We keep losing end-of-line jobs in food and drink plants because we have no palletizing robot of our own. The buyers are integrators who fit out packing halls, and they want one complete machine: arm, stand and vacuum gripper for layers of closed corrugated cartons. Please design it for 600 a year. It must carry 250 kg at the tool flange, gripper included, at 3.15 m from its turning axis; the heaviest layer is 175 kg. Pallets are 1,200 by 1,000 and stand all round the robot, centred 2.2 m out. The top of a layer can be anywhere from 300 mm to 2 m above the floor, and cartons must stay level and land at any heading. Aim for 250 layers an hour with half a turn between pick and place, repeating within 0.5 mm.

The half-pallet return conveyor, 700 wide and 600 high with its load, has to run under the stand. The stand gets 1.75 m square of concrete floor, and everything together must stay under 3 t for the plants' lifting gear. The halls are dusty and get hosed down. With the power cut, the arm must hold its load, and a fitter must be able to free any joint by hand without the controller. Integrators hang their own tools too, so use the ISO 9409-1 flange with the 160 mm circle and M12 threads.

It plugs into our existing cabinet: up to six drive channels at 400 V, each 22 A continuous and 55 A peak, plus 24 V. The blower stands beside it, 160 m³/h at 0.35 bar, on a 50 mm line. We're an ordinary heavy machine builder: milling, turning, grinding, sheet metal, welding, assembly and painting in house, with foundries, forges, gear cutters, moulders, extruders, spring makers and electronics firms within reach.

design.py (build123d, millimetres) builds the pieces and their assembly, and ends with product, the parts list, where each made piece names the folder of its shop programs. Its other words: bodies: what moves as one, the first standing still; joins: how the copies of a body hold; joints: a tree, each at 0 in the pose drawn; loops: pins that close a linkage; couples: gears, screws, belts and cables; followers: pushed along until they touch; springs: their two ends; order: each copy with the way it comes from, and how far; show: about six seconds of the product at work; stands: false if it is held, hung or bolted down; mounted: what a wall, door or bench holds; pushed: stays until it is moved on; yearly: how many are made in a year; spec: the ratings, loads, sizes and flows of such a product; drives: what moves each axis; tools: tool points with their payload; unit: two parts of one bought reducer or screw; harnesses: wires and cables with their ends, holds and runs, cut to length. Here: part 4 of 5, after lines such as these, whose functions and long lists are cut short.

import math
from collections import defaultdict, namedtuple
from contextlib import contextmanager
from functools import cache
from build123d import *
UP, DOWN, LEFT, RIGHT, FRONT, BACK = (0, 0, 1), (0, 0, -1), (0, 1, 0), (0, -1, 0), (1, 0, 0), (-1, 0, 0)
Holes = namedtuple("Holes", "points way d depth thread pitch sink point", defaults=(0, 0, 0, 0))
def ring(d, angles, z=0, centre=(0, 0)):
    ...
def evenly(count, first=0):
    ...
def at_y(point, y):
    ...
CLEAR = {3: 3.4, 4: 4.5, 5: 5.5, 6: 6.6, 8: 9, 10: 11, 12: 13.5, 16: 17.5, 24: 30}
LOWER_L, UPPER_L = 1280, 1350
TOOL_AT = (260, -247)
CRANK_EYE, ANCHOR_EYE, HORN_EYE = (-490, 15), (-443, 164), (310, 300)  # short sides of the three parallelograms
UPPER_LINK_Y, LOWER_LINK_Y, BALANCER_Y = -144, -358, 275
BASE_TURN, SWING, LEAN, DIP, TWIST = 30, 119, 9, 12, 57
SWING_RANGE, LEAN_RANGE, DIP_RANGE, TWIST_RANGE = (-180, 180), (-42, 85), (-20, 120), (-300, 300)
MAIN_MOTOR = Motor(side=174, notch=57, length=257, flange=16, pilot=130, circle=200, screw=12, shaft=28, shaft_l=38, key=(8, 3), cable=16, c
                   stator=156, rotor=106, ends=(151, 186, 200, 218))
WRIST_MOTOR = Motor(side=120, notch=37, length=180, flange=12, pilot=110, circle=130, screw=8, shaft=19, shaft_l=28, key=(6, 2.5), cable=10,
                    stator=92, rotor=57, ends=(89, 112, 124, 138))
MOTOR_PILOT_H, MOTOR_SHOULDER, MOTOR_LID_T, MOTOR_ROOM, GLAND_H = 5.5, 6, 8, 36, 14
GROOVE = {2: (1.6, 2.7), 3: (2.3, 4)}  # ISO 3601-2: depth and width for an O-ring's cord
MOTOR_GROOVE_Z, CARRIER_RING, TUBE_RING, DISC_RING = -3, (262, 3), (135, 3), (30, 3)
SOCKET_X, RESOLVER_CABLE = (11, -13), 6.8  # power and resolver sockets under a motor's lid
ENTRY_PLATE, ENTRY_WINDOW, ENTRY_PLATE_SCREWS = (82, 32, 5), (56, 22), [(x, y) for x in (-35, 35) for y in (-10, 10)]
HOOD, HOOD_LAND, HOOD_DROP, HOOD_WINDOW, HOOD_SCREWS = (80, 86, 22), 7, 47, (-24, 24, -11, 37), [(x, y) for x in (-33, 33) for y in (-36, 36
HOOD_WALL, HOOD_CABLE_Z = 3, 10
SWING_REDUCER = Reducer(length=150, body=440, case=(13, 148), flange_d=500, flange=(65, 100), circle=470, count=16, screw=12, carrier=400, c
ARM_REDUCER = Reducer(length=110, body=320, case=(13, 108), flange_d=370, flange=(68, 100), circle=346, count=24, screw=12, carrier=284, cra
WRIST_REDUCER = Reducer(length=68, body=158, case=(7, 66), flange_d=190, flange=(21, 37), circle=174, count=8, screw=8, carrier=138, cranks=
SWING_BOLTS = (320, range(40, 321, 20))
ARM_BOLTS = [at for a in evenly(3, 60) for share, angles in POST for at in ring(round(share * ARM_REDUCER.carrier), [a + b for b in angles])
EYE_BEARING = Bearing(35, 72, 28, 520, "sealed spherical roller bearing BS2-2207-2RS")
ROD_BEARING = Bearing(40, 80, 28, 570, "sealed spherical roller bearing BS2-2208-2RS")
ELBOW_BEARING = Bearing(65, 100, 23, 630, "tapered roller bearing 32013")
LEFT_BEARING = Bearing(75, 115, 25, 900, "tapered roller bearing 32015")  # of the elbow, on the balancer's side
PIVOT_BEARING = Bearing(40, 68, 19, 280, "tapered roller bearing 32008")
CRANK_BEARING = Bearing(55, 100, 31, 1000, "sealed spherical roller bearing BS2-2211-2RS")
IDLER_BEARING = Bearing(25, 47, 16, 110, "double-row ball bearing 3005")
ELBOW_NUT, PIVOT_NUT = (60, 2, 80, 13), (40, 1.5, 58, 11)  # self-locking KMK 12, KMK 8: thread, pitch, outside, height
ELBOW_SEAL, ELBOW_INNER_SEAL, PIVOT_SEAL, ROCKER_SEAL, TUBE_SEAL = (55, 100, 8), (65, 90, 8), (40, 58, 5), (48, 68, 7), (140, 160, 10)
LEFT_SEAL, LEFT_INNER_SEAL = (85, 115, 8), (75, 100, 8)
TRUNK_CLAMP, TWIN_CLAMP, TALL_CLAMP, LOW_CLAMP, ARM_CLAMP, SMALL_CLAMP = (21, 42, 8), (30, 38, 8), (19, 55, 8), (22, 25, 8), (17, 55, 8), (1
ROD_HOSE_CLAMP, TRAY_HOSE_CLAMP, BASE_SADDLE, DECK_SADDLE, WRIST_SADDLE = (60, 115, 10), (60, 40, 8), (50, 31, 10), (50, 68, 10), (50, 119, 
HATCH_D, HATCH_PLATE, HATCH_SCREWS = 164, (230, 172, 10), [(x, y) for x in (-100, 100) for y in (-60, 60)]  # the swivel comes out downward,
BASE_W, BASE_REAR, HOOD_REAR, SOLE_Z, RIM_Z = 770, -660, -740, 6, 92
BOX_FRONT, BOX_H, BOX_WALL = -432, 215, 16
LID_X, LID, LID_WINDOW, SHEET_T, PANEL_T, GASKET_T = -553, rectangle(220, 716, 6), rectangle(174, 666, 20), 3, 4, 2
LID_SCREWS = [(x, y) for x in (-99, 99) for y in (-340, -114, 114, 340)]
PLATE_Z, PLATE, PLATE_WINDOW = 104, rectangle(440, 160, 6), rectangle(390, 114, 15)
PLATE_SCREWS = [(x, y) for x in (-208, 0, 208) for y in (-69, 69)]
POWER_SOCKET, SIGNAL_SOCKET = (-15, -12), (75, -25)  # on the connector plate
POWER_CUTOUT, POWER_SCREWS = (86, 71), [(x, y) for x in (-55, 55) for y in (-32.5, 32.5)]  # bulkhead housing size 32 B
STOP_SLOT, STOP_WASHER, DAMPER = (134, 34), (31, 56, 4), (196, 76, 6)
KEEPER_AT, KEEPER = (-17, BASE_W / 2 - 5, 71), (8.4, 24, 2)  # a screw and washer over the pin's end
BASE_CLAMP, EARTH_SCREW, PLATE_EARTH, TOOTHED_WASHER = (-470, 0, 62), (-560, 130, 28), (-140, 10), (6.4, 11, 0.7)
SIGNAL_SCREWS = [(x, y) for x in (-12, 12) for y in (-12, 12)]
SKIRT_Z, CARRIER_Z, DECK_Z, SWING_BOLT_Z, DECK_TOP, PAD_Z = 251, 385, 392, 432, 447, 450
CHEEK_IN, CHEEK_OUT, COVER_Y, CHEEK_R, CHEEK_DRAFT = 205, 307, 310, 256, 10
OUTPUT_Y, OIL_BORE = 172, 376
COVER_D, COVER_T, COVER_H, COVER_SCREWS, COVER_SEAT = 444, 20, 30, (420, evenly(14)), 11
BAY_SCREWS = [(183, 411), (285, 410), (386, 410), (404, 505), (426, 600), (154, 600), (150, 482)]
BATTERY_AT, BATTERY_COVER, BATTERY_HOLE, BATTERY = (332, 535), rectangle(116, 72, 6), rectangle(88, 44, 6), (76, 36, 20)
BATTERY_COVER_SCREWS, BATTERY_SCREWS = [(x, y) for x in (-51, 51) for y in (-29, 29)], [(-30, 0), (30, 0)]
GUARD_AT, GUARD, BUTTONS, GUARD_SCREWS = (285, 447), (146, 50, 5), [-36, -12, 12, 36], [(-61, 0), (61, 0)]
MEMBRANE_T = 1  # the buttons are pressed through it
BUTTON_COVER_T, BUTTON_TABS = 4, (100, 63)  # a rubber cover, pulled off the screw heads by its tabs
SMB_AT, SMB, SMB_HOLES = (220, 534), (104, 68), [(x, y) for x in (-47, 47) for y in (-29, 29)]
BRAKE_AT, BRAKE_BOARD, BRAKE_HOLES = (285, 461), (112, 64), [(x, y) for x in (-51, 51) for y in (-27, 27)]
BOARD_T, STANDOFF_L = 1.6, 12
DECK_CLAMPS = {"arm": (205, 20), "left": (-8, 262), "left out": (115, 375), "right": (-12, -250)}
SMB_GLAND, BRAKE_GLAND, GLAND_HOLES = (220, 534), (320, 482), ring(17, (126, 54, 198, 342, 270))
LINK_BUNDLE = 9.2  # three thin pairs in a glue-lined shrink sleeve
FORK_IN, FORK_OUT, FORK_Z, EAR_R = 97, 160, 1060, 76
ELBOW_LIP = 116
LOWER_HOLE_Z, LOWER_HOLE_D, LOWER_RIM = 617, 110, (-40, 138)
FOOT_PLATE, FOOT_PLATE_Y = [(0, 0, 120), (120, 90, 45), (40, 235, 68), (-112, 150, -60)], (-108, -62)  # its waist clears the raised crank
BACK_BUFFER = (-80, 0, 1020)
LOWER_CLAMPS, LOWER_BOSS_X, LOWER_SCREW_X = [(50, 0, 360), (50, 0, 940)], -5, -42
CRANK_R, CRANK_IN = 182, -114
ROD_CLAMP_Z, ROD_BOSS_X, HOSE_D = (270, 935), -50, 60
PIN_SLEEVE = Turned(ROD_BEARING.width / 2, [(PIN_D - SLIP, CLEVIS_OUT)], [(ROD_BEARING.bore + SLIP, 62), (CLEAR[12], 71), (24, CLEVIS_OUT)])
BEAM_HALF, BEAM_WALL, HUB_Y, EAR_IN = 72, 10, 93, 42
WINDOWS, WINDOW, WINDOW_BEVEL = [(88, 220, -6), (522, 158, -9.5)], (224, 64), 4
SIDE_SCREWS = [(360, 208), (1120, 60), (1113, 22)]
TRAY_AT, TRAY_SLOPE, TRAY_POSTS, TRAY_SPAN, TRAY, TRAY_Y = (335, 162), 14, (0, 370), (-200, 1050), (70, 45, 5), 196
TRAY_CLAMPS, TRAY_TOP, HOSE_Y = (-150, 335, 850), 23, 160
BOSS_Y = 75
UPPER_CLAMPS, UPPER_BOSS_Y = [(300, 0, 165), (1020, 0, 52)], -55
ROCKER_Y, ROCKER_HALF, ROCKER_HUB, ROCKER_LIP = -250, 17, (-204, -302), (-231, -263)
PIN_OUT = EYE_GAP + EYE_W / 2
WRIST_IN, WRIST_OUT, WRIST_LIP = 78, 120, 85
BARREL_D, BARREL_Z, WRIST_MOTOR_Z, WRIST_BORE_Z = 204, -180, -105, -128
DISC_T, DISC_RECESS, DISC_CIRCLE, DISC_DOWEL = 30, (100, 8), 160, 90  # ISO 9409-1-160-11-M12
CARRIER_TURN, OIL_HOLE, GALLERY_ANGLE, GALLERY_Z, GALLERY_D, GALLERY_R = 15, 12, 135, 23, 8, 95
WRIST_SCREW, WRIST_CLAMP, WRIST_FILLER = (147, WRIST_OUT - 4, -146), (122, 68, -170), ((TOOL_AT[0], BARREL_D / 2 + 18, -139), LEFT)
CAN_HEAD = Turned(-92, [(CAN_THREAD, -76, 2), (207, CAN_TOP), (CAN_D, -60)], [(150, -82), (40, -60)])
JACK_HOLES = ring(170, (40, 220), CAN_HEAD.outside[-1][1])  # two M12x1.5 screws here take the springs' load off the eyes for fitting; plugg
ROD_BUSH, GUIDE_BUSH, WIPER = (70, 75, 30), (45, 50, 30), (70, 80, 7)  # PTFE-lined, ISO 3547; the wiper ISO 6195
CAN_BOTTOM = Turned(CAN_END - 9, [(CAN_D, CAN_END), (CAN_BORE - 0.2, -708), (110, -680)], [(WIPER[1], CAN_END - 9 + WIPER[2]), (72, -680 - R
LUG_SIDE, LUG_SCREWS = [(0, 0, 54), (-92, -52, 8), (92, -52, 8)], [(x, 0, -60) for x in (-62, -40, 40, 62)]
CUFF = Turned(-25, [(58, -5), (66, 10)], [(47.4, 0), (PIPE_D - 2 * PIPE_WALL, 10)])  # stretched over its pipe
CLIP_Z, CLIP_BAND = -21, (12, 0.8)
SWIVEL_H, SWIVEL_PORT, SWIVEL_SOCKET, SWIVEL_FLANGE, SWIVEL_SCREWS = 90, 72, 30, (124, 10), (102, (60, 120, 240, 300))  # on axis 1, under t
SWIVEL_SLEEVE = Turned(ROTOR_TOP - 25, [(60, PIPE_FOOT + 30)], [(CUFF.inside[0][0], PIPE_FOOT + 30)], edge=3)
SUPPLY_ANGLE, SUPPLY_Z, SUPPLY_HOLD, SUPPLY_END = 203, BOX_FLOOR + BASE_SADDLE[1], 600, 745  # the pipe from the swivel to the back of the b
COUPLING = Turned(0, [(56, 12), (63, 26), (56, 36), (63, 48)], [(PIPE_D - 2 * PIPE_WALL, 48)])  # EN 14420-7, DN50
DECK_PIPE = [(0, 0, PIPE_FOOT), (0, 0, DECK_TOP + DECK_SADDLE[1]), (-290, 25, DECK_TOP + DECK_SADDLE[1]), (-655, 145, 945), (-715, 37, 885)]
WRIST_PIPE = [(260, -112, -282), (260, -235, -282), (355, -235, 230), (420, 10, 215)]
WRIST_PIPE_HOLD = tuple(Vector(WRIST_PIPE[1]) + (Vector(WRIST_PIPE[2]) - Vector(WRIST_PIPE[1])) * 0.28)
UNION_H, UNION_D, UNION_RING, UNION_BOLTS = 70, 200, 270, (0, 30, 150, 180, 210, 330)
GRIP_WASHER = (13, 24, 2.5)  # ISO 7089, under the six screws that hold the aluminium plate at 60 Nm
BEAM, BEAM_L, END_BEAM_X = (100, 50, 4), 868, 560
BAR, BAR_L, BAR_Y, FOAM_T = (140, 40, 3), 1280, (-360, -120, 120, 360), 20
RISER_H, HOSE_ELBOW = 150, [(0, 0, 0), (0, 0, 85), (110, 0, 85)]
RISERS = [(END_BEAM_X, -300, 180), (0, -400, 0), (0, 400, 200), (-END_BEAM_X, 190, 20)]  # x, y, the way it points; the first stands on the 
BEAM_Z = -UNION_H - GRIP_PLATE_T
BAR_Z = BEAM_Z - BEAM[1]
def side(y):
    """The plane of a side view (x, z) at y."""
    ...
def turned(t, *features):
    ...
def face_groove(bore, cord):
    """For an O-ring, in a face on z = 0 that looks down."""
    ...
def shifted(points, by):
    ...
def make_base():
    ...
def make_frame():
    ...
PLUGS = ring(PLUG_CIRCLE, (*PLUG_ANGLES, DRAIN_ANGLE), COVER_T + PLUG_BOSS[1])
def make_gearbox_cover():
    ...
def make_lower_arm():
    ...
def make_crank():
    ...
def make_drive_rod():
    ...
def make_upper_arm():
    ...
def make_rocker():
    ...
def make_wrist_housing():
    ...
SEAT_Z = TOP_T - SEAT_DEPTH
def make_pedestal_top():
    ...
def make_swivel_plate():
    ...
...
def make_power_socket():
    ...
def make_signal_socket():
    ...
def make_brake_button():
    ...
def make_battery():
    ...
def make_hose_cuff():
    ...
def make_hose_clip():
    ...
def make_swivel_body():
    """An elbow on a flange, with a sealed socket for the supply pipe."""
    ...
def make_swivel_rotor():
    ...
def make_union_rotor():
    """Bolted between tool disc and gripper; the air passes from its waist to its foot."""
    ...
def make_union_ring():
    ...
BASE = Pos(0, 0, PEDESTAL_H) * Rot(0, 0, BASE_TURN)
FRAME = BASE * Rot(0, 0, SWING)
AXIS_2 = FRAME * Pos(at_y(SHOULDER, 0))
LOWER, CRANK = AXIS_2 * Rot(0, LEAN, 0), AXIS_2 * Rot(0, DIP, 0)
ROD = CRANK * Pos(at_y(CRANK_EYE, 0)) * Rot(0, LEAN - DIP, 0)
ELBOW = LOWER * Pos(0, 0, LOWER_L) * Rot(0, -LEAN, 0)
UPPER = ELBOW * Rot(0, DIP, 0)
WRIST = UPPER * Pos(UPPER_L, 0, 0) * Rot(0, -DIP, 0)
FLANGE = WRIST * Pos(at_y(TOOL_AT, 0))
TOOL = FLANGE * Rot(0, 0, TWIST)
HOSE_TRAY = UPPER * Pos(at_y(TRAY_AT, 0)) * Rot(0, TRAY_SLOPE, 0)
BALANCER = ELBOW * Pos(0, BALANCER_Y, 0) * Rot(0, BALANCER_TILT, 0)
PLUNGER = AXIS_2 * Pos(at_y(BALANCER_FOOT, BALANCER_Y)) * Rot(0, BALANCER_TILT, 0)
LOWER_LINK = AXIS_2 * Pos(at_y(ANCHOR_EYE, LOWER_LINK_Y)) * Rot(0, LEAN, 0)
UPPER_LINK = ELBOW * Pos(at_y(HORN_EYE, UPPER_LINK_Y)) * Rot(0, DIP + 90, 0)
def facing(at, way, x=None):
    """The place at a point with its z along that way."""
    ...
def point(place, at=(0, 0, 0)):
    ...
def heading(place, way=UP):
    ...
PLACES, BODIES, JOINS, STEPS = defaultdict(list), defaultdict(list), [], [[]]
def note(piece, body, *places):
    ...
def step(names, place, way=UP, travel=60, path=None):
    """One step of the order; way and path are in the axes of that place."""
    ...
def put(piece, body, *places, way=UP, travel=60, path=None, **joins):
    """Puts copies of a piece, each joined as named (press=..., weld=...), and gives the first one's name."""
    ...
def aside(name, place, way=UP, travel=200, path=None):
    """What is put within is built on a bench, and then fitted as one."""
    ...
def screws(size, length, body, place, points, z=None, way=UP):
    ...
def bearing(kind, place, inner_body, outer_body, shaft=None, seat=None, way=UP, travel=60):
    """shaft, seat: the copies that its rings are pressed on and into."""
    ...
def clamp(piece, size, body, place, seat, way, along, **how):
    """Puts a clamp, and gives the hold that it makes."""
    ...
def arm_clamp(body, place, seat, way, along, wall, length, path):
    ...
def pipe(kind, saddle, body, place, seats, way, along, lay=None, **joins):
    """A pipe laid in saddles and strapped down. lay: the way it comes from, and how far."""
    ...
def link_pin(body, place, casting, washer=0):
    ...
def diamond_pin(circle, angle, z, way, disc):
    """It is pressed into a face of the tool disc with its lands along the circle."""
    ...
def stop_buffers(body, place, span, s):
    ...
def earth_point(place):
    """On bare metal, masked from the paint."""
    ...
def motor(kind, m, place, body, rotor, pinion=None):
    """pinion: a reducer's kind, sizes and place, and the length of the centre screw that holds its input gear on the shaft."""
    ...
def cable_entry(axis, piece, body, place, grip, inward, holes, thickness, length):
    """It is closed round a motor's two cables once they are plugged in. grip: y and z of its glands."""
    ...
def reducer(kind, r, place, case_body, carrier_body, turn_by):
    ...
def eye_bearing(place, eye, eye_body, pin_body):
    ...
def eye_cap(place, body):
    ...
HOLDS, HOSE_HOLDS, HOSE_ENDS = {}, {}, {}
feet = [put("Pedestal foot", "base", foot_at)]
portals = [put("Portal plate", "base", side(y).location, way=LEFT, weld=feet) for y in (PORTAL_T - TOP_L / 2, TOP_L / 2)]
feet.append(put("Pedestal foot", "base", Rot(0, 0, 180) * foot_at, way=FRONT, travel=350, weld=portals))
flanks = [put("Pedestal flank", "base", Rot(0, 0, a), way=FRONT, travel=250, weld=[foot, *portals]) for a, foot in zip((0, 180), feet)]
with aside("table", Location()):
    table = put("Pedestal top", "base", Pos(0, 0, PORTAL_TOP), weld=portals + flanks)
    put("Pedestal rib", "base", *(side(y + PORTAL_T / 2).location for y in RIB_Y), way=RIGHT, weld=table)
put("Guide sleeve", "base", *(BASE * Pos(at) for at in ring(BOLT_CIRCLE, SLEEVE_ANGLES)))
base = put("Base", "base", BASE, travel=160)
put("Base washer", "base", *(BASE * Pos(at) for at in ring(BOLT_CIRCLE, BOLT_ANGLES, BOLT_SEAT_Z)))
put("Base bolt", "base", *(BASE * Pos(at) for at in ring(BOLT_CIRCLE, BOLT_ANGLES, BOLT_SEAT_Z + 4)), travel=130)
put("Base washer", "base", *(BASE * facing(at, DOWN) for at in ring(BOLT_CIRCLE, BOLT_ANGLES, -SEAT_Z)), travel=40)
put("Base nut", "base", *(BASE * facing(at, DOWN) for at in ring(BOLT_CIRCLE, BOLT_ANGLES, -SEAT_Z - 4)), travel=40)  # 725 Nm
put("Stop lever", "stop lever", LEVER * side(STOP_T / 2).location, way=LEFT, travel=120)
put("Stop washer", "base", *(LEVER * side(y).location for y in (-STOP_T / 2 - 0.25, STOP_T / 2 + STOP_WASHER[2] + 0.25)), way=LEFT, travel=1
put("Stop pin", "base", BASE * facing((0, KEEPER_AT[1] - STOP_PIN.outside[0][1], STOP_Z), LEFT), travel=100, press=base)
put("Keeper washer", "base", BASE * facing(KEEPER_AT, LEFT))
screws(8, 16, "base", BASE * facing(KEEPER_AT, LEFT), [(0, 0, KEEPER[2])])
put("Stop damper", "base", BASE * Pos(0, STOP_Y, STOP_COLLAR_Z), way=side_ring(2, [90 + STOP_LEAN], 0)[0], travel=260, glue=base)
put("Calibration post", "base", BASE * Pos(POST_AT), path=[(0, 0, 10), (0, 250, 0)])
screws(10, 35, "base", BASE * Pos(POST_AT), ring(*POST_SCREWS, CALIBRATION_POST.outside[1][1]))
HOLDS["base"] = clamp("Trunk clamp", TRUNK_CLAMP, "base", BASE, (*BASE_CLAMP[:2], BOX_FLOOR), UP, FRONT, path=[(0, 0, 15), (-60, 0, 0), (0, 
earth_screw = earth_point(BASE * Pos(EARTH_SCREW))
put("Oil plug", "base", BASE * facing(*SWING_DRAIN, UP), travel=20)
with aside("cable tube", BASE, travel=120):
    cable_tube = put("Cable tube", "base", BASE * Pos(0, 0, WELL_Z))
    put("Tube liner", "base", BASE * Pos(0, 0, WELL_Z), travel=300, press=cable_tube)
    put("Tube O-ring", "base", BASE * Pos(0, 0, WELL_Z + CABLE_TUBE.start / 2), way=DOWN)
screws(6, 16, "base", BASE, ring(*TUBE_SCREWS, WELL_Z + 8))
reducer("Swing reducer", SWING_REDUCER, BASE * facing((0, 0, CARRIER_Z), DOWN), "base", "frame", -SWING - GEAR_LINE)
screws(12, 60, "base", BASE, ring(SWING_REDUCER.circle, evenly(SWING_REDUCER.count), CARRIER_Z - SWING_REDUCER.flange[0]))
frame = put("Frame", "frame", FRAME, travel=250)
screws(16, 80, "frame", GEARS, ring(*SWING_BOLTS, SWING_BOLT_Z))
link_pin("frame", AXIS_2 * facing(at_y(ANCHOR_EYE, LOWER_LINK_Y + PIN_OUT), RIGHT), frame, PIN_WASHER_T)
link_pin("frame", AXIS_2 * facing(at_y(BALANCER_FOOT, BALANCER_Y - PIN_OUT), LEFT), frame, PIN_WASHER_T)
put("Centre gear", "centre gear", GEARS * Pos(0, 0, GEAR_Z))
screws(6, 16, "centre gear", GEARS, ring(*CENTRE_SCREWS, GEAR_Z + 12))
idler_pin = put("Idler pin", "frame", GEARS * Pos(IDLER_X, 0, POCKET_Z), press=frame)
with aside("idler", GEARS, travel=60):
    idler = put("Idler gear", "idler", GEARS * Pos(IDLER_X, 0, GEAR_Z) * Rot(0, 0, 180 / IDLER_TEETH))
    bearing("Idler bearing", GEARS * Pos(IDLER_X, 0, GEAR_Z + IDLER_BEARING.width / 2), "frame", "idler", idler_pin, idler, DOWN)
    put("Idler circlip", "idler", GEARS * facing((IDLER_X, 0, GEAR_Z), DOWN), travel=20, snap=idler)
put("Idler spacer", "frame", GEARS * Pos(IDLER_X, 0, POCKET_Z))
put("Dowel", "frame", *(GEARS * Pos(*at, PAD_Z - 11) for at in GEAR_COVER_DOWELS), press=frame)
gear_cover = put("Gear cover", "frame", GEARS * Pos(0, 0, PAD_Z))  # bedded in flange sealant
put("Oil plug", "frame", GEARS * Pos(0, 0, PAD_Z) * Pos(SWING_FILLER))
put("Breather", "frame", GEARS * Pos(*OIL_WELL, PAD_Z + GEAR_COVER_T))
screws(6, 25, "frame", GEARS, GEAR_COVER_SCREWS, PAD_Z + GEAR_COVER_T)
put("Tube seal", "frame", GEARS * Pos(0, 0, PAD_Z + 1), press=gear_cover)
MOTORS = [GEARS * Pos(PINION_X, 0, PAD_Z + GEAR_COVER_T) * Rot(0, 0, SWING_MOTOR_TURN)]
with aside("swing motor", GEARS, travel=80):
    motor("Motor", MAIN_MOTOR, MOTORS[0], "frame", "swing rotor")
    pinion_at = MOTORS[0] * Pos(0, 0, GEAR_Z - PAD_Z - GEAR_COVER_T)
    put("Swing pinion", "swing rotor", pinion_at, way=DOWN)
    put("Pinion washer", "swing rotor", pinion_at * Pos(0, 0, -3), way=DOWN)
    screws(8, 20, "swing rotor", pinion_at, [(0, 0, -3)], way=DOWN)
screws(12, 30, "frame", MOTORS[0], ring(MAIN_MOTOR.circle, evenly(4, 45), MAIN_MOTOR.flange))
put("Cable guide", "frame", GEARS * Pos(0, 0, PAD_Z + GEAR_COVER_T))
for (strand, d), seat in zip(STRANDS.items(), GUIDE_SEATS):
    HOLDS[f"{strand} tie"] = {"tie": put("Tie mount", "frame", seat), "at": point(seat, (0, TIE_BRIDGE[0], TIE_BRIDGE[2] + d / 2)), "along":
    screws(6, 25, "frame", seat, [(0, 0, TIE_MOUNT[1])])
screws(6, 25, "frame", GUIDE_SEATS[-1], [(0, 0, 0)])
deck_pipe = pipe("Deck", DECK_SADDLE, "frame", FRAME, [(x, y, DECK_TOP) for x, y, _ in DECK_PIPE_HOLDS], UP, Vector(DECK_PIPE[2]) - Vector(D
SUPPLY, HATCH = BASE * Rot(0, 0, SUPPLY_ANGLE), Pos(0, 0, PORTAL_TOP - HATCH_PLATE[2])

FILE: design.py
with aside("swivel", HATCH, DOWN, 400):
    put("Swivel plate", "base", HATCH)
    step(note("Swivel body", "base", SUPPLY) + note("Swivel rotor", "frame", FRAME), BASE)
    screws(8, 20, "base", SUPPLY, ring(*SWIVEL_SCREWS, SWIVEL_FLANGE[1] - SEAT_Z))
    put("Swivel sleeve", "frame", FRAME, press=["Swivel rotor-1", deck_pipe])
screws(8, 25, "base", HATCH, HATCH_SCREWS, 0, DOWN)
supply_at = SUPPLY * facing((0, 0, SUPPLY_Z), FRONT, UP)
supply = pipe("Supply", BASE_SADDLE, "base", supply_at, [(-BASE_SADDLE[1], 0, SUPPLY_HOLD)], FRONT, UP, (UP, SUPPLY_END))
put("Hose coupling", "base", supply_at * Pos(0, 0, SUPPLY_END), weld=supply)  # welded on beforehand
for hold, piece, size, along in (("arm", "Tall clamp", TALL_CLAMP, FRONT), ("left", "Twin clamp", TWIN_CLAMP, LEFT), ("left out", "Low clamp", LOW_CLAMP, FRONT), ("right", "Low clamp", LOW_CLAMP, RIGHT)):
    HOLDS[hold] = clamp(piece, size, "frame", FRAME, (*DECK_CLAMPS[hold], DECK_TOP), UP, along)

# Axes 2 and 3: lower arm and crank go between the cheeks, then the drives come in from both sides.
# The right reducer centres itself on the crank's bearing, within the play of its pilots, before its screws are tightened.
with aside("lower arm and crank", LOWER, (1, 0, 2), 750):  # from the front and above, past the head of the foot pin's screw
    lower_arm = put("Lower arm", "lower arm", LOWER)
    for hold, (_, y, z) in zip(("shoulder", "lower top"), LOWER_CLAMPS):
        HOLDS[hold] = arm_clamp("lower arm", LOWER, (LOWER_BOSS_X, y, z), FRONT, UP, LOWER_BOSS_X - LOWER_SCREW_X, 50, [(0, 0, 5), (LOWER_HOLE_Z - z, 0, 0), (0, 0, -160)])
    stop_buffers("lower arm", LOWER, LEAN_RANGE, 1)
    put("Buffer", "lower arm", LOWER * facing(BACK_BUFFER, BACK), travel=20)
    with aside("crank", CRANK, RIGHT, 40):  # journal and bearing are pressed on with the crank lying on its flange; the outer ring then slides into the arm
        crank = put("Crank", "crank", CRANK)
        journal = put("Crank journal", "crank", CRANK * facing((0, CRANK_IN - 2, 0), LEFT), press=crank)
        bearing("Crank bearing", LOWER * facing((0, FOOT_PLATE_Y[0] + CRANK_BEARING.width / 2, 0), RIGHT), "crank", "lower arm", journal, way=DOWN)
        stop_buffers("crank", CRANK, DIP_RANGE, -1)

for s, link, angle in ((1, "lower arm", LEAN), (-1, "crank", DIP)):
    out = AXIS_2 * facing((0, 0, 0), (0, s, 0), (-s, 0, 0))
    carrier = reducer("Arm reducer", ARM_REDUCER, out * Pos(0, 0, OUTPUT_Y), "frame", link, s * angle + 90 * (1 + s))
    screws(12, 50, "frame", out, ring(ARM_REDUCER.circle, evenly(ARM_REDUCER.count), OUTPUT_Y + ARM_REDUCER.flange[1]))
    screws(16, 140, link, carrier, ARM_BOLTS, ARM_REDUCER.length)
    cover_at = out * Pos(0, 0, COVER_Y)
    with aside(f"{link} gearbox cover", out, travel=60):
        put("Gearbox cover", "frame", cover_at)
        put("Cover O-ring", "frame", cover_at * Pos(0, 0, GROOVE[3][0] / 2), way=DOWN)
    screws(8, 25, "frame", cover_at, ring(*COVER_SCREWS, COVER_SEAT))
    put("Oil plug", "frame", *(cover_at * Pos(at) for at in PLUGS[:-1]))
    put("Drain coupling", "frame", cover_at * Pos(PLUGS[-1]))
    MOTORS.append(cover_at * Pos(0, 0, COVER_H))
    motor("Motor", MAIN_MOTOR, MOTORS[-1], "frame", f"{link} rotor", ("Arm reducer", ARM_REDUCER, out * Pos(0, 0, OUTPUT_Y), 50))
    screws(12, 35, "frame", MOTORS[-1], ring(MAIN_MOTOR.circle, evenly(4, 45), MAIN_MOTOR.flange))

# Elbow and drive rod
with aside("upper arm", LOWER, travel=300):
    upper_arm = put("Upper arm", "upper arm", UPPER)
    put("Blanking screw", "upper arm", *(UPPER * facing(at_y(at, BOSS_Y), LEFT) for at in SIDE_SCREWS), travel=20)
    for hold, (x, _, z), window, along in zip(("elbow", "upper front"), UPPER_CLAMPS, WINDOWS, (FRONT, FRONT)):
        HOLDS[hold] = arm_clamp("upper arm", UPPER, (x, UPPER_BOSS_Y, z), LEFT, along, BEAM_HALF + UPPER_BOSS_Y, 30, [(0, 0, 5), (window[0] - x, z - window[1], 0), (0, 0, 180)])
left, right = UPPER * facing((0, 0, 0), LEFT), UPPER * facing((0, 0, 0), RIGHT)
put("Left elbow inner seal", "lower arm", left * Pos(0, 0, FORK_IN + 3), travel=80, press=lower_arm)
with aside("elbow shaft", left, travel=470):
    elbow_shaft = put("Elbow shaft", "upper arm", left, press=upper_arm)
    bearing("Left elbow bearing", left * Pos(0, 0, ELBOW_LIP + LEFT_BEARING.width / 2), "upper arm", "lower arm", elbow_shaft, lower_arm, DOWN, 450)
put("Left elbow seal", "lower arm", left * Pos(0, 0, FORK_OUT - LEFT_SEAL[2]), travel=160, press=lower_arm)
put("Elbow inner seal", "lower arm", right * Pos(0, 0, FORK_IN + 3), travel=210, press=lower_arm)
bearing("Elbow bearing", right * Pos(0, 0, ELBOW_LIP + ELBOW_BEARING.width / 2), "upper arm", "lower arm", elbow_shaft, lower_arm, travel=200)
put("Elbow locknut", "upper arm", right * Pos(0, 0, ELBOW_LIP + ELBOW_BEARING.width), travel=170)
put("Elbow seal", "lower arm", right * Pos(0, 0, FORK_OUT - ELBOW_SEAL[2]), travel=160, press=lower_arm)
with aside("drive rod", ROD, BACK):
    drive_rod = put("Drive rod", "drive rod", ROD)
    for z, link in ((0, "crank"), (LOWER_L, "upper arm")):
        sides = [ROD * facing((0, 0, z), way) for way in (RIGHT, LEFT)]
        put("Rod circlip", "drive rod", sides[0] * Pos(0, 0, ROD_BEARING.width / 2), travel=40, snap=drive_rod)
        bearing("Rod bearing", sides[1], link, "drive rod", seat=drive_rod)
        put("Rod circlip", "drive rod", sides[1] * Pos(0, 0, ROD_BEARING.width / 2), travel=40, snap=drive_rod)
        for ring_at in sides:
            put("Guide ring", "drive rod", ring_at, travel=30, press=drive_rod)
for z, link, clevis in ((0, "crank", crank), (LOWER_L, "upper arm", upper_arm)):
    pin_at = ROD * facing((0, 0, z), RIGHT)
    put("Rod pin", link, pin_at, way=DOWN, travel=150, press=clevis)
    put("Pin sleeve", link, pin_at, travel=80)
    screws(12, 30, link, pin_at, [(0, 0, PIN_SLEEVE.inside[1][1])])

# Wrist with axis 4
MOTORS.append(WRIST * Pos(TOOL_AT[0], 0, WRIST_MOTOR_Z) * Rot(0, 0, 180))
with aside("wrist", WRIST, FRONT):
    wrist_housing = put("Wrist housing", "wrist", WRIST)
    put("Oil plug", "wrist", WRIST * facing(*WRIST_FILLER))
    put("Blanking screw", "wrist", WRIST * facing(WRIST_SCREW, LEFT), travel=20)
    put("Link pin", "wrist", WRIST * facing(at_y(HORN_EYE, -WRIST_OUT), RIGHT), press=wrist_housing)
    put("Flush screw", "wrist", WRIST * facing(at_y(HORN_EYE, -WRIST_IN), LEFT), travel=45)
    reducer("Wrist reducer", WRIST_REDUCER, FLANGE * Pos(0, 0, DISC_T), "wrist", "tool", TWIST + CARRIER_TURN)
    screws(8, 30, "wrist", FLANGE, ring(WRIST_REDUCER.circle, evenly(WRIST_REDUCER.count), DISC_T + WRIST_REDUCER.flange[0]), way=DOWN)
    with aside("tool disc", TOOL, DOWN, 60):
        tool_disc = put("Tool disc", "tool", TOOL)
        diamond_pin(*DISC_PIN, DISC_T, UP, tool_disc)
        put("Oil plug", "tool", TOOL * facing(*oil_gallery(GALLERY_ANGLE)[0][:2], UP), travel=20)
    screws(10, 25, "tool", TOOL, DISC_BOLTS, way=DOWN)
    motor("Wrist motor", WRIST_MOTOR, MOTORS[3], "wrist", "wrist rotor", ("Wrist reducer", WRIST_REDUCER, FLANGE * Pos(0, 0, DISC_T) * Rot(0, 0, 180), 45))
    screws(8, 25, "wrist", MOTORS[3], ring(WRIST_MOTOR.circle, evenly(4, 45), WRIST_MOTOR.flange))
    HOLDS["wrist"] = clamp("Small clamp", SMALL_CLAMP, "wrist", WRIST, WRIST_CLAMP, DOWN, (1, 1, 0))
# The shaft is drawn home by its own thread, against a sleeve that bears on the arm through the right ear
wrist_shaft = put("Wrist shaft", "upper arm", WRIST * facing((0, 0, 0), LEFT), travel=250, press=upper_arm)
for s in (1, -1):
    out = WRIST * facing((0, 0, 0), (0, s, 0))
    put("Pivot seal", "wrist", out * Pos(0, 0, WRIST_IN + 1), press=wrist_housing)
    bearing("Pivot bearing", out * Pos(0, 0, WRIST_LIP + PIVOT_BEARING.width / 2), "upper arm", "wrist", wrist_shaft, wrist_housing)
    put("Pivot locknut", "upper arm", out * Pos(0, 0, WRIST_LIP + PIVOT_BEARING.width))
    put("Bearing cap", "wrist", out * Pos(0, 0, WRIST_OUT), press=wrist_housing)


# Levelling links and rocker
def levelling_link(link, place, length, ends):
    """ends: for each eye, the side of its cap and the body of its pin."""
    eyes = [place * facing((0, 0, z), way, along) for z, along, (way, _) in zip((0, length), (UP, DOWN), ends)]
    with aside(link, place, RIGHT, 60):
        tube = put(f"{link.capitalize()} tube", link, place)
        names = [put("Link eye", link, eye, way=BACK, weld=tube) for eye in eyes]
        for eye, name, (_, pin_body) in zip(eyes, names, ends):
            eye_bearing(eye, name, link, pin_body)
    return [(eye, pin_body) for eye, (_, pin_body) in zip(eyes, ends)]


link_ends = levelling_link("upper link", UPPER_LINK, UPPER_L, [(LEFT, "rocker"), (RIGHT, "wrist")])
hub = ELBOW * facing((0, 0, 0), RIGHT)
# The inner bearing and its seal are pressed into the rocker on the bench. The shaft's own thread then draws the cone home, by a sleeve through the rocker's bore
with aside("rocker", hub, travel=120):
    rocker = put("Rocker", "rocker", ELBOW)
    bearing("Pivot bearing", hub * Pos(0, 0, -ROCKER_LIP[0] - PIVOT_BEARING.width / 2), "upper arm", "rocker", elbow_shaft, rocker, DOWN)
    put("Rocker seal", "rocker", hub * Pos(0, 0, 0.5 - ROCKER_HUB[0]), way=DOWN, press=rocker)
    link_pin("rocker", ELBOW * facing(at_y(HORN_EYE, UPPER_LINK_Y - PIN_OUT), LEFT), rocker)
    link_pin("rocker", ELBOW * facing(at_y(ANCHOR_EYE, LOWER_LINK_Y + PIN_OUT), RIGHT), rocker)
bearing("Pivot bearing", hub * Pos(0, 0, PIVOT_BEARING.width / 2 - ROCKER_LIP[1]), "upper arm", "rocker", elbow_shaft, rocker)
put("Pivot locknut", "upper arm", hub * Pos(0, 0, PIVOT_BEARING.width - ROCKER_LIP[1]))
put("Bearing cap", "rocker", hub * Pos(0, 0, -ROCKER_HUB[1]), press=rocker)
link_ends += levelling_link("lower link", LOWER_LINK, LOWER_L, [(RIGHT, "frame"), (RIGHT, "rocker")])
for eye_at, pin_body in link_ends:
    eye_cap(eye_at, pin_body)

# Balancer: the piston is screwed on under a press, which preloads the springs. Jacking screws set its length while it goes onto its pins
top_eye, foot_eye = BALANCER * facing((0, 0, 0), LEFT, BACK), PLUNGER * facing((0, 0, 0), LEFT, UP)
with aside("balancer", BALANCER, LEFT):
    can = put("Balancer tube", "balancer", BALANCER)
    bottom = put("Balancer bottom", "balancer", BALANCER, way=DOWN, weld=can)
    put("Rod bush", "balancer", BALANCER * Pos(0, 0, CAN_BOTTOM.inside[1][1]), travel=680, press=bottom)
    put("Rod wiper", "balancer", BALANCER * Pos(0, 0, CAN_BOTTOM.start), way=DOWN, press=bottom)
    with aside("piston rod", PLUNGER, DOWN, 650):
        rod_end = put("Rod end", "piston rod", PLUNGER)
        eye_bearing(foot_eye, put("Link eye", "piston rod", foot_eye, way=BACK, weld=rod_end), "piston rod", "frame")
        piston_rod = put("Piston rod", "piston rod", PLUNGER)
        put("Guide bush", "piston rod", PLUNGER * Pos(0, 0, ROD_TOP - GUIDE_BUSH[2]), press=piston_rod)
    put("Outer spring", "balancer", BALANCER * Pos(0, 0, CAN_BOTTOM.outside[1][1]), travel=650)
    put("Inner spring", "balancer", BALANCER * Pos(0, 0, CAN_BOTTOM.outside[1][1]), travel=650)
    put("Piston", "piston rod", PLUNGER * Pos(0, 0, BALANCER_L), travel=100)
    with aside("balancer head", BALANCER, travel=400):
        head = put("Balancer head", "balancer", BALANCER)
        put("Guide tube", "balancer", BALANCER, way=DOWN, press=head)
        lug = put("Balancer lug", "balancer", top_eye, way=LEFT)
        screws(12, 40, "balancer", BALANCER, LUG_SCREWS, CAN_HEAD.inside[0][1], DOWN)
        eye_bearing(top_eye, lug, "balancer", "upper arm")
eye_cap(top_eye, "upper arm")
eye_cap(foot_eye, "frame")
put("Oil plug", "balancer", *(BALANCER * Pos(at) for at in JACK_HOLES), travel=20)

# Sockets, harness, boards and lids
PANEL = BASE * facing((BASE_REAR - GASKET_T, 0, PLATE_Z), BACK)
put("Plate gasket", "base", PANEL * Pos(0, 0, -GASKET_T), travel=100)
with aside("connector plate", PANEL, travel=100):
    put("Connector plate", "base", PANEL)
    plate_screw = earth_point(PANEL * facing((*PLATE_EARTH, 0), DOWN))
screws(6, 12, "base", PANEL, PLATE_SCREWS, PANEL_T)
put("Power socket", "base", PANEL * Pos(*POWER_SOCKET, PANEL_T))
screws(5, 8, "base", PANEL, shifted(POWER_SCREWS, POWER_SOCKET), PANEL_T + 4)
put("Signal socket", "base", PANEL * Pos(*SIGNAL_SOCKET, PANEL_T))
screws(3, 6, "base", PANEL, shifted(SIGNAL_SCREWS, SIGNAL_SOCKET), PANEL_T + 3)
SIGNALS = ["resolver 1", "resolver 2", "resolver 3", "resolver 4", "link"]
for piece, at, lines in (("Large gland", SMB_GLAND, zip(SIGNALS, GLAND_HOLES)), ("Small gland", BRAKE_GLAND, [("brake", (0, 0))])):
    gland_at = FRAME * facing(at_y(at, CHEEK_IN), RIGHT)
    gland = put(piece, "frame", gland_at, path=[(0, 0, 60), (400, 0, 0)])
    HOLDS.update({f"{line} entry": {"by": gland, "at": point(gland_at, (*hole[:2], 10)), "along": heading(gland_at, DOWN), "after": "Button guard-1"} for line, hole in lines})
BAY = FRAME * side(CHEEK_OUT + GASKET_T + PANEL_T).location  # the cover's outer face; z points into the bay
put("Board cover gasket", "frame", BAY * Pos(0, 0, PANEL_T), way=DOWN)
with aside("board cover", BAY, DOWN, 60):
    board_cover = put("Board cover", "frame", BAY)
    put("Standoff", "frame", *(BAY * Pos(at) for at in STANDOFFS), way=DOWN, press=board_cover)
    put("Measurement board", "frame", BAY * Pos(*SMB_AT, STANDOFF_L))
    with aside("brake release unit", BAY, travel=40):
        brake_board = put("Brake release board", "frame", BAY * Pos(*BRAKE_AT, STANDOFF_L))
        put("Brake button", "frame", *(BAY * Pos(GUARD_AT[0] + x, GUARD_AT[1], STANDOFF_L) for x in BUTTONS), way=DOWN, solder=brake_board)
    screws(3, 6, "frame", BAY, STANDOFFS, STANDOFF_L + BOARD_T)
    put("Battery gasket", "frame", BAY * Pos(*BATTERY_AT, -GASKET_T), way=DOWN)
    with aside("battery cover", BAY, DOWN, 40):
        put("Battery cover", "frame", BAY * Pos(*BATTERY_AT, -GASKET_T - SHEET_T))
        put("Battery", "frame", BAY * Pos(*BATTERY_AT, -GASKET_T))
        screws(4, 8, "frame", BAY, shifted(BATTERY_SCREWS, BATTERY_AT), -GASKET_T - SHEET_T, DOWN)
    screws(4, 10, "frame", BAY, shifted(BATTERY_COVER_SCREWS, BATTERY_AT), -GASKET_T - SHEET_T, DOWN)
screws(6, 14, "frame", BAY, BAY_SCREWS, 0, DOWN)
put("Button membrane", "frame", BAY * Pos(*GUARD_AT, -MEMBRANE_T), way=DOWN)
put("Button guard", "frame", BAY * Pos(*GUARD_AT, -MEMBRANE_T - GUARD[2]), way=DOWN)
screws(4, 10, "frame", BAY, shifted(GUARD_SCREWS, GUARD_AT), -MEMBRANE_T - GUARD[2], DOWN)
put("Button cover", "frame", BAY * Pos(*GUARD_AT, -MEMBRANE_T - GUARD[2] - BUTTON_COVER_T), way=DOWN, press=BODIES["frame"][-len(GUARD_SCREWS):])
for n, motor_at in enumerate(MOTORS[:3], 1):
    cable_entry(n, "Cable entry", "frame", motor_at * entry_seat(MAIN_MOTOR).location, (0, GLAND_H / 2), DOWN, ENTRY_PLATE_SCREWS, ENTRY_PLATE[2], 12)
cable_entry(4, "Cable hood", "wrist", MOTORS[3] * entry_seat(WRIST_MOTOR).location, (-HOOD[1] / 2, HOOD_CABLE_Z), LEFT, HOOD_SCREWS, HOOD[2], 30)
for motor_at, m, kind, body in zip(MOTORS, [MAIN_MOTOR] * 3 + [WRIST_MOTOR], ["Motor"] * 3 + ["Wrist motor"], ["frame"] * 3 + ["wrist"]):
    put(f"{kind} gasket", body, motor_at * Pos(0, 0, m.length), travel=30)
    put(f"{kind} lid", body, motor_at * Pos(0, 0, m.length + GASKET_T), travel=30)
    screws(6, 20, body, motor_at, motor_lid_screws(m), m.length + GASKET_T + MOTOR_LID_T)
put("Lid gasket", "base", BASE * Pos(LID_X, 0, BOX_H))
put("Box lid", "base", BASE * Pos(LID_X, 0, BOX_H + GASKET_T))
screws(6, 12, "base", BASE * Pos(LID_X, 0), LID_SCREWS, BOX_H + GASKET_T + SHEET_T)

# Gripper, TIG welded, under the rotary union
diamond_pin(DISC_CIRCLE, DISC_DOWEL, 0, DOWN, tool_disc)
step(note("Union rotor", "tool", TOOL) + note("Union ring", "wrist", FLANGE), TOOL, DOWN)
ELBOW_PLACES = [TOOL * Pos(x, y, BEAM_Z + RISER_H * (k == 0)) * Rot(0, 0, a) for k, (x, y, a) in enumerate(RISERS)]
with aside("gripper", TOOL, DOWN):
    middle = put("Middle beam", "tool", TOOL * Pos(0, 0, BAR_Z))
    put("Gripper plate", "tool", TOOL * Pos(0, 0, BEAM_Z), weld=middle)
    bars = [put("Suction bar", "tool", TOOL * Pos(0, y, BAR_Z - BAR[1]), way=DOWN, weld=middle) for y in BAR_Y]
    front, rear = (put(piece, "tool", TOOL * Pos(x, 0, BAR_Z), weld=bars) for piece, x in (("Front beam", END_BEAM_X), ("Rear beam", -END_BEAM_X)))
    for a, beam in ((0, front), (180, rear)):
        put("Side plate", "tool", TOOL * Rot(0, 0, a) * Pos(0, 0, BAR_Z) * side(-BEAM_L / 2).location, weld=[front, middle, rear])
        put("Guard rail", "tool", TOOL * Rot(0, 0, a) * Pos(END_BEAM_X + BEAM[0] / 2, 0, BEAM_Z - 15), way=FRONT, weld=beam)
    for bar, y in zip(bars, BAR_Y):
        for way in (FRONT, BACK):
            put("Bar end", "tool", TOOL * facing((way[0] * BAR_L / 2, y, BAR_Z - BAR[1] / 2), way), weld=bar)
    riser = put("Riser", "tool", ELBOW_PLACES[0] * Pos(0, 0, -RISER_H), weld=front)
    for at, seat in zip(ELBOW_PLACES, (riser, middle, middle, rear)):
        put("Hose elbow", "tool", at, weld=seat)
    for bar, y in zip(bars, BAR_Y):
        put("Foam pad", "tool", TOOL * Pos(0, y, BAR_Z - BAR[1] - FOAM_T), way=DOWN, glue=bar)
for x, y, z in ring(DISC_CIRCLE, UNION_BOLTS, BEAM_Z - GRIP_WASHER[2]):  # slipped in through the gap between the bars
    put("Gripper washer", "tool", TOOL * Pos(x, y, z), path=[(0, -y, -10), (0, 0, -100)])
screws(12, 100, "tool", TOOL, ring(DISC_CIRCLE, UNION_BOLTS, BEAM_Z - GRIP_WASHER[2]), way=DOWN)

# Suction line. The blower, with its non-return valve, release valve and vacuum switch, stands by the cabinet and is coupled at the back of the base.
# The air passes the supply pipe, the swivel, the deck pipe inside axis 1, the hose along the arms, the wrist pipe and the union.
pipe("Wrist", WRIST_SADDLE, "wrist", WRIST, [(WRIST_PIPE_HOLD[0], 4 - WRIST_OUT, WRIST_PIPE_HOLD[2])], RIGHT, Vector(WRIST_PIPE[2]) - Vector(WRIST_PIPE[1]), press="Union ring-1")
for k, z in enumerate(ROD_CLAMP_Z):
    HOSE_HOLDS[f"rod {k + 1}"] = clamp("Rod hose clamp", ROD_HOSE_CLAMP, "drive rod", ROD, (ROD_BOSS_X, 0, z), BACK, UP)
put("Tray post", "upper arm", *(HOSE_TRAY * facing((u, BOSS_Y, 0), LEFT) for u in TRAY_POSTS))
tray_at = HOSE_TRAY * Pos(0, TRAY_Y, TRAY_TOP) * Rot(180, 0, 0)
put("Hose tray", "upper arm", tray_at, way=RIGHT, travel=100)
screws(8, 16, "upper arm", tray_at, TRAY_HOLES[0].points, way=RIGHT)
for k, u in enumerate(TRAY_CLAMPS):
    HOSE_HOLDS[f"tray {k + 1}"] = clamp("Tray hose clamp", TRAY_HOSE_CLAMP, "upper arm", HOSE_TRAY, (u, HOSE_Y, TRAY_TOP), UP, FRONT)
    put("Clamp nut", "upper arm", HOSE_TRAY * facing((u, HOSE_Y, TRAY_TOP - TRAY[2]), DOWN), travel=10)
for name, body, place, line in [("Deck pipe-1", "frame", FRAME, DECK_PIPE), ("Wrist pipe-1", "wrist", WRIST, WRIST_PIPE), *((f"Hose elbow-{k}", "tool", at, HOSE_ELBOW) for k, at in enumerate(ELBOW_PLACES, 1))]:
    cuff_at = place * Plane(origin=line[-1], z_dir=Vector(line[-1]) - Vector(line[-2])).location
    with aside(f"cuff of {name}", cuff_at, travel=40):
        cuff = put("Hose cuff", body, cuff_at, press=name)
        put("Hose clip", body, cuff_at * Pos(0, 0, CLIP_Z), way=DOWN, travel=20, clamp=cuff)
    HOSE_ENDS[name] = {"on": name, "drawn": cuff, "by": "fitting", "at": point(cuff_at, (0, 0, CUFF.outside[-1][1])), "out": heading(cuff_at)}


def copies(piece, part):
    return [place * part for place in PLACES[piece]]


if __name__ == "__main__":
    assembly = Compound(children=[
        *copies("Pedestal foot", make_pedestal_foot()),  # Pedestal foot
        *copies("Portal plate", make_portal_plate()),  # Portal plate
        *copies("Pedestal flank", make_pedestal_flank()),  # Pedestal flank
        *copies("Pedestal top", make_pedestal_top()),  # Pedestal top
        *copies("Pedestal rib", make_pedestal_rib()),  # Pedestal rib
        *copies("Swivel body", make_swivel_body()),  # Swivel body

        *copies("Swivel rotor", make_swivel_rotor()),  # Swivel rotor
        *copies("Swivel plate", make_swivel_plate()),  # Swivel plate
        *copies("Swivel sleeve", turned(SWIVEL_SLEEVE)),  # Swivel sleeve
        *copies("Guide sleeve", make_guide_sleeve()),  # Guide sleeve
        *copies("Base", make_base()),  # Base
        *copies("Base washer", ring_part(25, 44, 0, 4)),  # Base washer
        *copies("Base bolt", make_base_bolt()),  # Base bolt
        *copies("Base nut", make_nut(24, 36, 21.5)),  # Base nut
        *copies("Supply saddle", make_saddle(BASE_SADDLE)),  # Supply saddle
        *copies("Supply pipe", make_supply_pipe()),  # Supply pipe
        *copies("Hose coupling", turned(COUPLING)),  # Hose coupling
        *copies("Stop lever", make_stop_lever()),  # Stop lever
        *copies("Stop washer", make_washer(*STOP_WASHER)),  # Stop washer
        *copies("Stop pin", make_stop_pin()),  # Stop pin
        *copies("Keeper washer", make_washer(*KEEPER)),  # Keeper washer
        *copies("Stop damper", make_stop_damper()),  # Stop damper
        *copies("Calibration post", make_calibration_post()),  # Calibration post
        *copies("Screw M10x35", make_screw(10, 35)),  # Screw M10x35
        *copies("Toothed washer", make_washer(*TOOTHED_WASHER)),  # Toothed washer
        *copies("Trunk clamp", make_clamp(*TRUNK_CLAMP)),  # Trunk clamp
        *copies("Screw M6x12", make_screw(6, 12)),  # Screw M6x12
        *copies("Oil plug", make_oil_plug()),  # Oil plug
        *copies("Cable tube", make_cable_tube()),  # Cable tube
        *copies("Tube liner", make_tube_liner()),  # Tube liner
        *copies("Tube O-ring", make_o_ring(*O_RINGS["Tube"])),  # Tube O-ring
        *copies("Screw M6x16", make_screw(6, 16)),  # Screw M6x16
        *copies("Swing reducer case", make_reducer_case(SWING_REDUCER)),  # Swing reducer case
        *copies("Swing reducer seal", make_reducer_seal(SWING_REDUCER)),  # Swing reducer seal
        *copies("Swing reducer main bearing", make_reducer_bearing(SWING_REDUCER)),  # Swing reducer main bearing
        *copies("Swing reducer carrier", make_reducer_carrier(SWING_REDUCER, Holes(ring(*SWING_BOLTS), DOWN, 16, 38), face_groove(*CARRIER_RING))),  # Swing reducer carrier
        *copies("Swing reducer disc", make_reducer_disc(SWING_REDUCER)),  # Swing reducer disc
        *copies("Swing reducer crankshaft", make_reducer_crankshaft(SWING_REDUCER)),  # Swing reducer crankshaft
        *copies("Swing reducer input gear", make_hollow_input()),  # Swing reducer input gear
        *copies("Swing reducer O-ring", make_o_ring(*O_RINGS["Swing reducer"])),  # Swing reducer O-ring
        *copies("Carrier O-ring", make_o_ring(*O_RINGS["Carrier"])),  # Carrier O-ring
        *copies("Screw M12x60", make_screw(12, 60)),  # Screw M12x60
        *copies("Frame", make_frame()),  # Frame
        *copies("Screw M16x80", make_screw(16, 80)),  # Screw M16x80
        *copies("Centre gear", make_centre_gear()),  # Centre gear
        *copies("Idler pin", make_idler_pin()),  # Idler pin
        *copies("Idler gear", make_idler_gear()),  # Idler gear
        *copies("Idler bearing inner ring", make_inner_ring(IDLER_BEARING)),  # Idler bearing inner ring
        *copies("Idler bearing outer ring", make_outer_ring(IDLER_BEARING)),  # Idler bearing outer ring
        *copies("Idler circlip", make_circlip(IDLER_BEARING)),  # Idler circlip
        *copies("Idler spacer", make_idler_spacer()),  # Idler spacer
        *copies("Dowel", make_dowel(10, 20)),  # Dowel
        *copies("Gear cover", make_gear_cover()),  # Gear cover
        *copies("Breather", make_breather()),  # Breather
        *copies("Screw M6x25", make_screw(6, 25)),  # Screw M6x25
        *copies("Tube seal", make_seal(*TUBE_SEAL)),  # Tube seal
        *copies("Motor housing", make_motor_housing(MAIN_MOTOR)),  # Motor housing
        *copies("Motor stator", make_motor_stator(MAIN_MOTOR)),  # Motor stator
        *copies("Motor brake", make_motor_brake(MAIN_MOTOR)),  # Motor brake
        *copies("Motor resolver", make_motor_resolver(MAIN_MOTOR)),  # Motor resolver
        *copies("Motor bearing", make_motor_bearing(MAIN_MOTOR)),  # Motor bearing
        *copies("Motor rotor", make_motor_rotor(MAIN_MOTOR)),  # Motor rotor
        *copies("Motor O-ring", make_o_ring(*O_RINGS["Motor"])),  # Motor O-ring
        *copies("Swing pinion", make_swing_pinion()),  # Swing pinion
        *copies("Pinion washer", ring_part(8.4, 36, 0, 3)),  # Pinion washer
        *copies("Screw M8x20", make_screw(8, 20)),  # Screw M8x20
        *copies("Screw M12x30", make_screw(12, 30)),  # Screw M12x30
        *copies("Cable guide", make_cable_guide()),  # Cable guide
        *copies("Tie mount", make_tie_mount()),  # Tie mount
        *copies("Tall clamp", make_clamp(*TALL_CLAMP)),  # Tall clamp
        *copies("Twin clamp", make_clamp(*TWIN_CLAMP)),  # Twin clamp
        *copies("Low clamp", make_clamp(*LOW_CLAMP)),  # Low clamp
        *copies("Small clamp", make_clamp(*SMALL_CLAMP)),  # Small clamp
        *copies("Arm clamp", make_arm_clamp()),  # Arm clamp
        *copies("Lower arm", make_lower_arm()),  # Lower arm
        *copies("Buffer", make_buffer()),  # Buffer
        *copies("Stop buffer", make_stop_buffer()),  # Stop buffer
        *copies("Crank bearing inner ring", make_inner_ring(CRANK_BEARING)),  # Crank bearing inner ring
        *copies("Crank bearing outer ring", make_outer_ring(CRANK_BEARING)),  # Crank bearing outer ring
        *copies("Crank", make_crank()),  # Crank
        *copies("Crank journal", make_crank_journal()),  # Crank journal
        *copies("Arm reducer case", make_reducer_case(ARM_REDUCER)),  # Arm reducer case
        *copies("Arm reducer seal", make_reducer_seal(ARM_REDUCER)),  # Arm reducer seal
        *copies("Arm reducer main bearing", make_reducer_bearing(ARM_REDUCER)),  # Arm reducer main bearing
        *copies("Arm reducer carrier", make_reducer_carrier(ARM_REDUCER, Holes(ARM_BOLTS, DOWN, CLEAR[16], ARM_REDUCER.length + 1), face_groove(*CARRIER_RING))),  # Arm reducer carrier
        *copies("Arm reducer disc", make_reducer_disc(ARM_REDUCER)),  # Arm reducer disc
        *copies("Arm reducer crankshaft", make_reducer_crankshaft(ARM_REDUCER)),  # Arm reducer crankshaft
        *copies("Arm reducer input gear", make_input_gear(ARM_REDUCER, MAIN_MOTOR, COVER_Y + COVER_H - OUTPUT_Y)),  # Arm reducer input gear
        *copies("Screw M8x50", make_screw(8, 50)),  # Screw M8x50
        *copies("Arm reducer O-ring", make_o_ring(*O_RINGS["Arm reducer"])),  # Arm reducer O-ring
        *copies("Screw M12x50", make_screw(12, 50)),  # Screw M12x50
        *copies("Screw M16x140", make_screw(16, 140)),  # Screw M16x140
        *copies("Gearbox cover", make_gearbox_cover()),  # Gearbox cover
        *copies("Cover O-ring", make_o_ring(*O_RINGS["Cover"])),  # Cover O-ring
        *copies("Screw M8x25", make_screw(8, 25)),  # Screw M8x25
        *copies("Drain coupling", make_drain_coupling()),  # Drain coupling
        *copies("Screw M12x35", make_screw(12, 35)),  # Screw M12x35
        *copies("Screw M12x40", make_screw(12, 40)),  # Screw M12x40
        *copies("Upper arm", make_upper_arm()),  # Upper arm
        *copies("Blanking screw", make_blanking_screw()),  # Blanking screw
        *copies("Elbow shaft", make_elbow_shaft()),  # Elbow shaft
        *copies("Left elbow inner seal", make_seal(*LEFT_INNER_SEAL)),  # Left elbow inner seal
        *copies("Left elbow bearing inner ring", make_inner_ring(LEFT_BEARING)),  # Left elbow bearing inner ring
        *copies("Left elbow bearing outer ring", make_outer_ring(LEFT_BEARING)),  # Left elbow bearing outer ring
        *copies("Left elbow seal", make_seal(*LEFT_SEAL)),  # Left elbow seal
        *copies("Elbow inner seal", make_seal(*ELBOW_INNER_SEAL)),  # Elbow inner seal
        *copies("Elbow bearing inner ring", make_inner_ring(ELBOW_BEARING)),  # Elbow bearing inner ring
        *copies("Elbow bearing outer ring", make_outer_ring(ELBOW_BEARING)),  # Elbow bearing outer ring
        *copies("Elbow locknut", make_locknut(*ELBOW_NUT)),  # Elbow locknut
        *copies("Elbow seal", make_seal(*ELBOW_SEAL)),  # Elbow seal
        *copies("Drive rod", make_drive_rod()),  # Drive rod
        *copies("Rod bearing inner ring", make_inner_ring(ROD_BEARING)),  # Rod bearing inner ring
        *copies("Rod bearing outer ring", make_outer_ring(ROD_BEARING)),  # Rod bearing outer ring
        *copies("Rod circlip", make_circlip(ROD_BEARING)),  # Rod circlip
        *copies("Guide ring", make_guide_ring()),  # Guide ring
        *copies("Rod pin", make_rod_pin()),  # Rod pin
        *copies("Pin sleeve", make_pin_sleeve()),  # Pin sleeve
        *copies("Wrist housing", make_wrist_housing()),  # Wrist housing
        *copies("Link pin", make_link_pin()),  # Link pin
        *copies("Pin washer", make_pin_washer()),  # Pin washer
        *copies("Screw M16x35", make_screw(16, 35)),  # Screw M16x35
        *copies("Screw M16x45", make_screw(16, 45)),  # Screw M16x45
        *copies("Flush screw", make_flush_screw()),  # Flush screw
        *copies("Wrist reducer case", make_reducer_case(WRIST_REDUCER)),  # Wrist reducer case
        *copies("Wrist reducer seal", make_reducer_seal(WRIST_REDUCER)),  # Wrist reducer seal
        *copies("Wrist reducer main bearing", make_reducer_bearing(WRIST_REDUCER)),  # Wrist reducer main bearing
        *copies("Wrist reducer carrier", make_reducer_carrier(WRIST_REDUCER, *WRIST_OUTPUT)),  # Wrist reducer carrier
        *copies("Wrist reducer disc", make_reducer_disc(WRIST_REDUCER)),  # Wrist reducer disc
        *copies("Wrist reducer crankshaft", make_reducer_crankshaft(WRIST_REDUCER)),  # Wrist reducer crankshaft
        *copies("Wrist reducer input gear", make_input_gear(WRIST_REDUCER, WRIST_MOTOR, WRIST_MOTOR_Z - TOOL_AT[1] - DISC_T)),  # Wrist reducer input gear
        *copies("Screw M8x45", make_screw(8, 45)),  # Screw M8x45
        *copies("Wrist reducer O-ring", make_o_ring(*O_RINGS["Wrist reducer"])),  # Wrist reducer O-ring
        *copies("Screw M8x30", make_screw(8, 30)),  # Screw M8x30
        *copies("Tool disc", make_tool_disc()),  # Tool disc
        *copies("Diamond pin", make_diamond_pin()),  # Diamond pin
        *copies("Disc O-ring", make_o_ring(*O_RINGS["Disc"])),  # Disc O-ring
        *copies("Screw M10x25", make_screw(10, 25)),  # Screw M10x25
        *copies("Wrist motor housing", make_motor_housing(WRIST_MOTOR)),  # Wrist motor housing
        *copies("Wrist motor stator", make_motor_stator(WRIST_MOTOR)),  # Wrist motor stator
        *copies("Wrist motor brake", make_motor_brake(WRIST_MOTOR)),  # Wrist motor brake
        *copies("Wrist motor resolver", make_motor_resolver(WRIST_MOTOR)),  # Wrist motor resolver
        *copies("Wrist motor bearing", make_motor_bearing(WRIST_MOTOR)),  # Wrist motor bearing
        *copies("Wrist motor rotor", make_motor_rotor(WRIST_MOTOR)),  # Wrist motor rotor
        *copies("Wrist motor O-ring", make_o_ring(*O_RINGS["Wrist motor"])),  # Wrist motor O-ring
        *copies("Wrist shaft", make_wrist_shaft()),  # Wrist shaft
        *copies("Pivot seal", make_seal(*PIVOT_SEAL)),  # Pivot seal
        *copies("Pivot bearing inner ring", make_inner_ring(PIVOT_BEARING)),  # Pivot bearing inner ring
        *copies("Pivot bearing outer ring", make_outer_ring(PIVOT_BEARING)),  # Pivot bearing outer ring
        *copies("Pivot locknut", make_locknut(*PIVOT_NUT)),  # Pivot locknut
        *copies("Bearing cap", make_bearing_cap()),  # Bearing cap
        *copies("Upper link tube", make_upper_link_tube()),  # Upper link tube
        *copies("Link eye", make_link_eye()),  # Link eye
        *copies("Eye bearing inner ring", make_inner_ring(EYE_BEARING)),  # Eye bearing inner ring
        *copies("Eye bearing outer ring", make_outer_ring(EYE_BEARING)),  # Eye bearing outer ring
        *copies("Eye circlip", make_circlip(EYE_BEARING)),  # Eye circlip
        *copies("Rocker seal", make_seal(*ROCKER_SEAL)),  # Rocker seal
        *copies("Rocker", make_rocker()),  # Rocker
        *copies("Lower link tube", make_lower_link_tube()),  # Lower link tube
        *copies("Eye cap", make_eye_cap()),  # Eye cap
        *copies("Screw M12x25", make_screw(12, 25)),  # Screw M12x25
        *copies("Balancer tube", make_balancer_tube()),  # Balancer tube
        *copies("Balancer bottom", make_balancer_bottom()),  # Balancer bottom
        *copies("Rod bush", make_bush(*ROD_BUSH)),  # Rod bush
        *copies("Rod wiper", make_bush(*WIPER)),  # Rod wiper
        *copies("Rod end", make_rod_end()),  # Rod end
        *copies("Guide bush", make_bush(*GUIDE_BUSH)),  # Guide bush
        *copies("Piston rod", make_piston_rod()),  # Piston rod
        *copies("Outer spring", make_outer_spring()),  # Outer spring
        *copies("Inner spring", make_inner_spring()),  # Inner spring
        *copies("Piston", make_piston()),  # Piston
        *copies("Balancer head", make_balancer_head()),  # Balancer head
        *copies("Guide tube", make_guide_tube()),  # Guide tube
        *copies("Balancer lug", make_balancer_lug()),  # Balancer lug
        *copies("Plate gasket", make_plate_gasket()),  # Plate gasket
        *copies("Connector plate", make_connector_plate()),  # Connector plate
        *copies("Power socket", make_power_socket()),  # Power socket
        *copies("Screw M5x8", make_screw(5, 8)),  # Screw M5x8
        *copies("Screw M4x8", make_screw(4, 8)),  # Screw M4x8
        *copies("Signal socket", make_signal_socket()),  # Signal socket
        *copies("Screw M3x6", make_screw(3, 6)),  # Screw M3x6
        *copies("Large gland", make_gland(32, GLAND_HOLES, [RESOLVER_CABLE] * 4 + [LINK_BUNDLE])),  # Large gland
        *copies("Small gland", make_gland(16, [(0, 0, 0)], [RESOLVER_CABLE])),  # Small gland
        *copies("Board cover gasket", make_board_cover_gasket()),  # Board cover gasket
        *copies("Board cover", make_board_cover()),  # Board cover
        *copies("Screw M6x14", make_screw(6, 14)),  # Screw M6x14
        *copies("Standoff", ring_part(3, 4.2, 0, STANDOFF_L)),  # Standoff
        *copies("Measurement board", make_measurement_board()),  # Measurement board
        *copies("Brake release board", make_brake_release_board()),  # Brake release board
        *copies("Brake button", make_brake_button()),  # Brake button
        *copies("Battery gasket", make_battery_gasket()),  # Battery gasket
        *copies("Battery cover", make_battery_cover()),  # Battery cover
        *copies("Battery", make_battery()),  # Battery
        *copies("Screw M4x10", make_screw(4, 10)),  # Screw M4x10
        *copies("Button membrane", make_button_membrane()),  # Button membrane
        *copies("Button guard", make_button_guard()),  # Button guard
        *copies("Button cover", make_button_cover()),  # Button cover
        *copies("Cable entry", make_cable_entry()),  # Cable entry
        *copies("Screw M4x12", make_screw(4, 12)),  # Screw M4x12
        *copies("Cable hood", make_cable_hood()),  # Cable hood
        *copies("Screw M4x30", make_screw(4, 30)),  # Screw M4x30
        *copies("Motor gasket", make_motor_gasket()),  # Motor gasket
        *copies("Motor lid", make_motor_lid()),  # Motor lid
        *copies("Screw M6x20", make_screw(6, 20)),  # Screw M6x20
        *copies("Wrist motor gasket", make_wrist_motor_gasket()),  # Wrist motor gasket
        *copies("Wrist motor lid", make_wrist_motor_lid()),  # Wrist motor lid
        *copies("Lid gasket", make_lid_gasket()),  # Lid gasket
        *copies("Box lid", make_box_lid()),  # Box lid
        *copies("Union rotor", make_union_rotor()),  # Union rotor
        *copies("Union ring", make_union_ring()),  # Union ring
        *copies("Middle beam", make_middle_beam()),  # Middle beam
        *copies("Gripper plate", make_gripper_plate()),  # Gripper plate
        *copies("Suction bar", make_suction_bar()),  # Suction bar
        *copies("Front beam", make_front_beam()),  # Front beam
        *copies("Rear beam", make_rear_beam()),  # Rear beam
        *copies("Side plate", make_side_plate()),  # Side plate
        *copies("Guard rail", make_guard_rail()),  # Guard rail
        *copies("Bar end", make_bar_end()),  # Bar end
        *copies("Riser", make_riser()),  # Riser
        *copies("Hose elbow", make_hose_elbow()),  # Hose elbow
        *copies("Foam pad", make_foam_pad()),  # Foam pad
        *copies("Gripper washer", make_washer(*GRIP_WASHER)),  # Gripper washer
        *copies("Screw M12x100", make_screw(12, 100)),  # Screw M12x100
        *copies("Wrist saddle", make_saddle(WRIST_SADDLE)),  # Wrist saddle
        *copies("Wrist pipe", make_wrist_pipe()),  # Wrist pipe
        *copies("Pipe strap", make_pipe_strap()),  # Pipe strap
        *copies("Deck saddle", make_saddle(DECK_SADDLE)),  # Deck saddle
        *copies("Deck pipe", make_deck_pipe()),  # Deck pipe
        *copies("Rod hose clamp", make_clamp(*ROD_HOSE_CLAMP)),  # Rod hose clamp
        *copies("Tray post", make_tray_post()),  # Tray post
        *copies("Hose tray", make_hose_tray()),  # Hose tray
        *copies("Screw M8x16", make_screw(8, 16)),  # Screw M8x16
        *copies("Tray hose clamp", make_clamp(*TRAY_HOSE_CLAMP)),  # Tray hose clamp
        *copies("Clamp nut", make_nut(8, 13, 4)),  # Clamp nut
        *copies("Hose cuff", make_hose_cuff()),  # Hose cuff
        *copies("Hose clip", make_hose_clip()),  # Hose clip
    ])
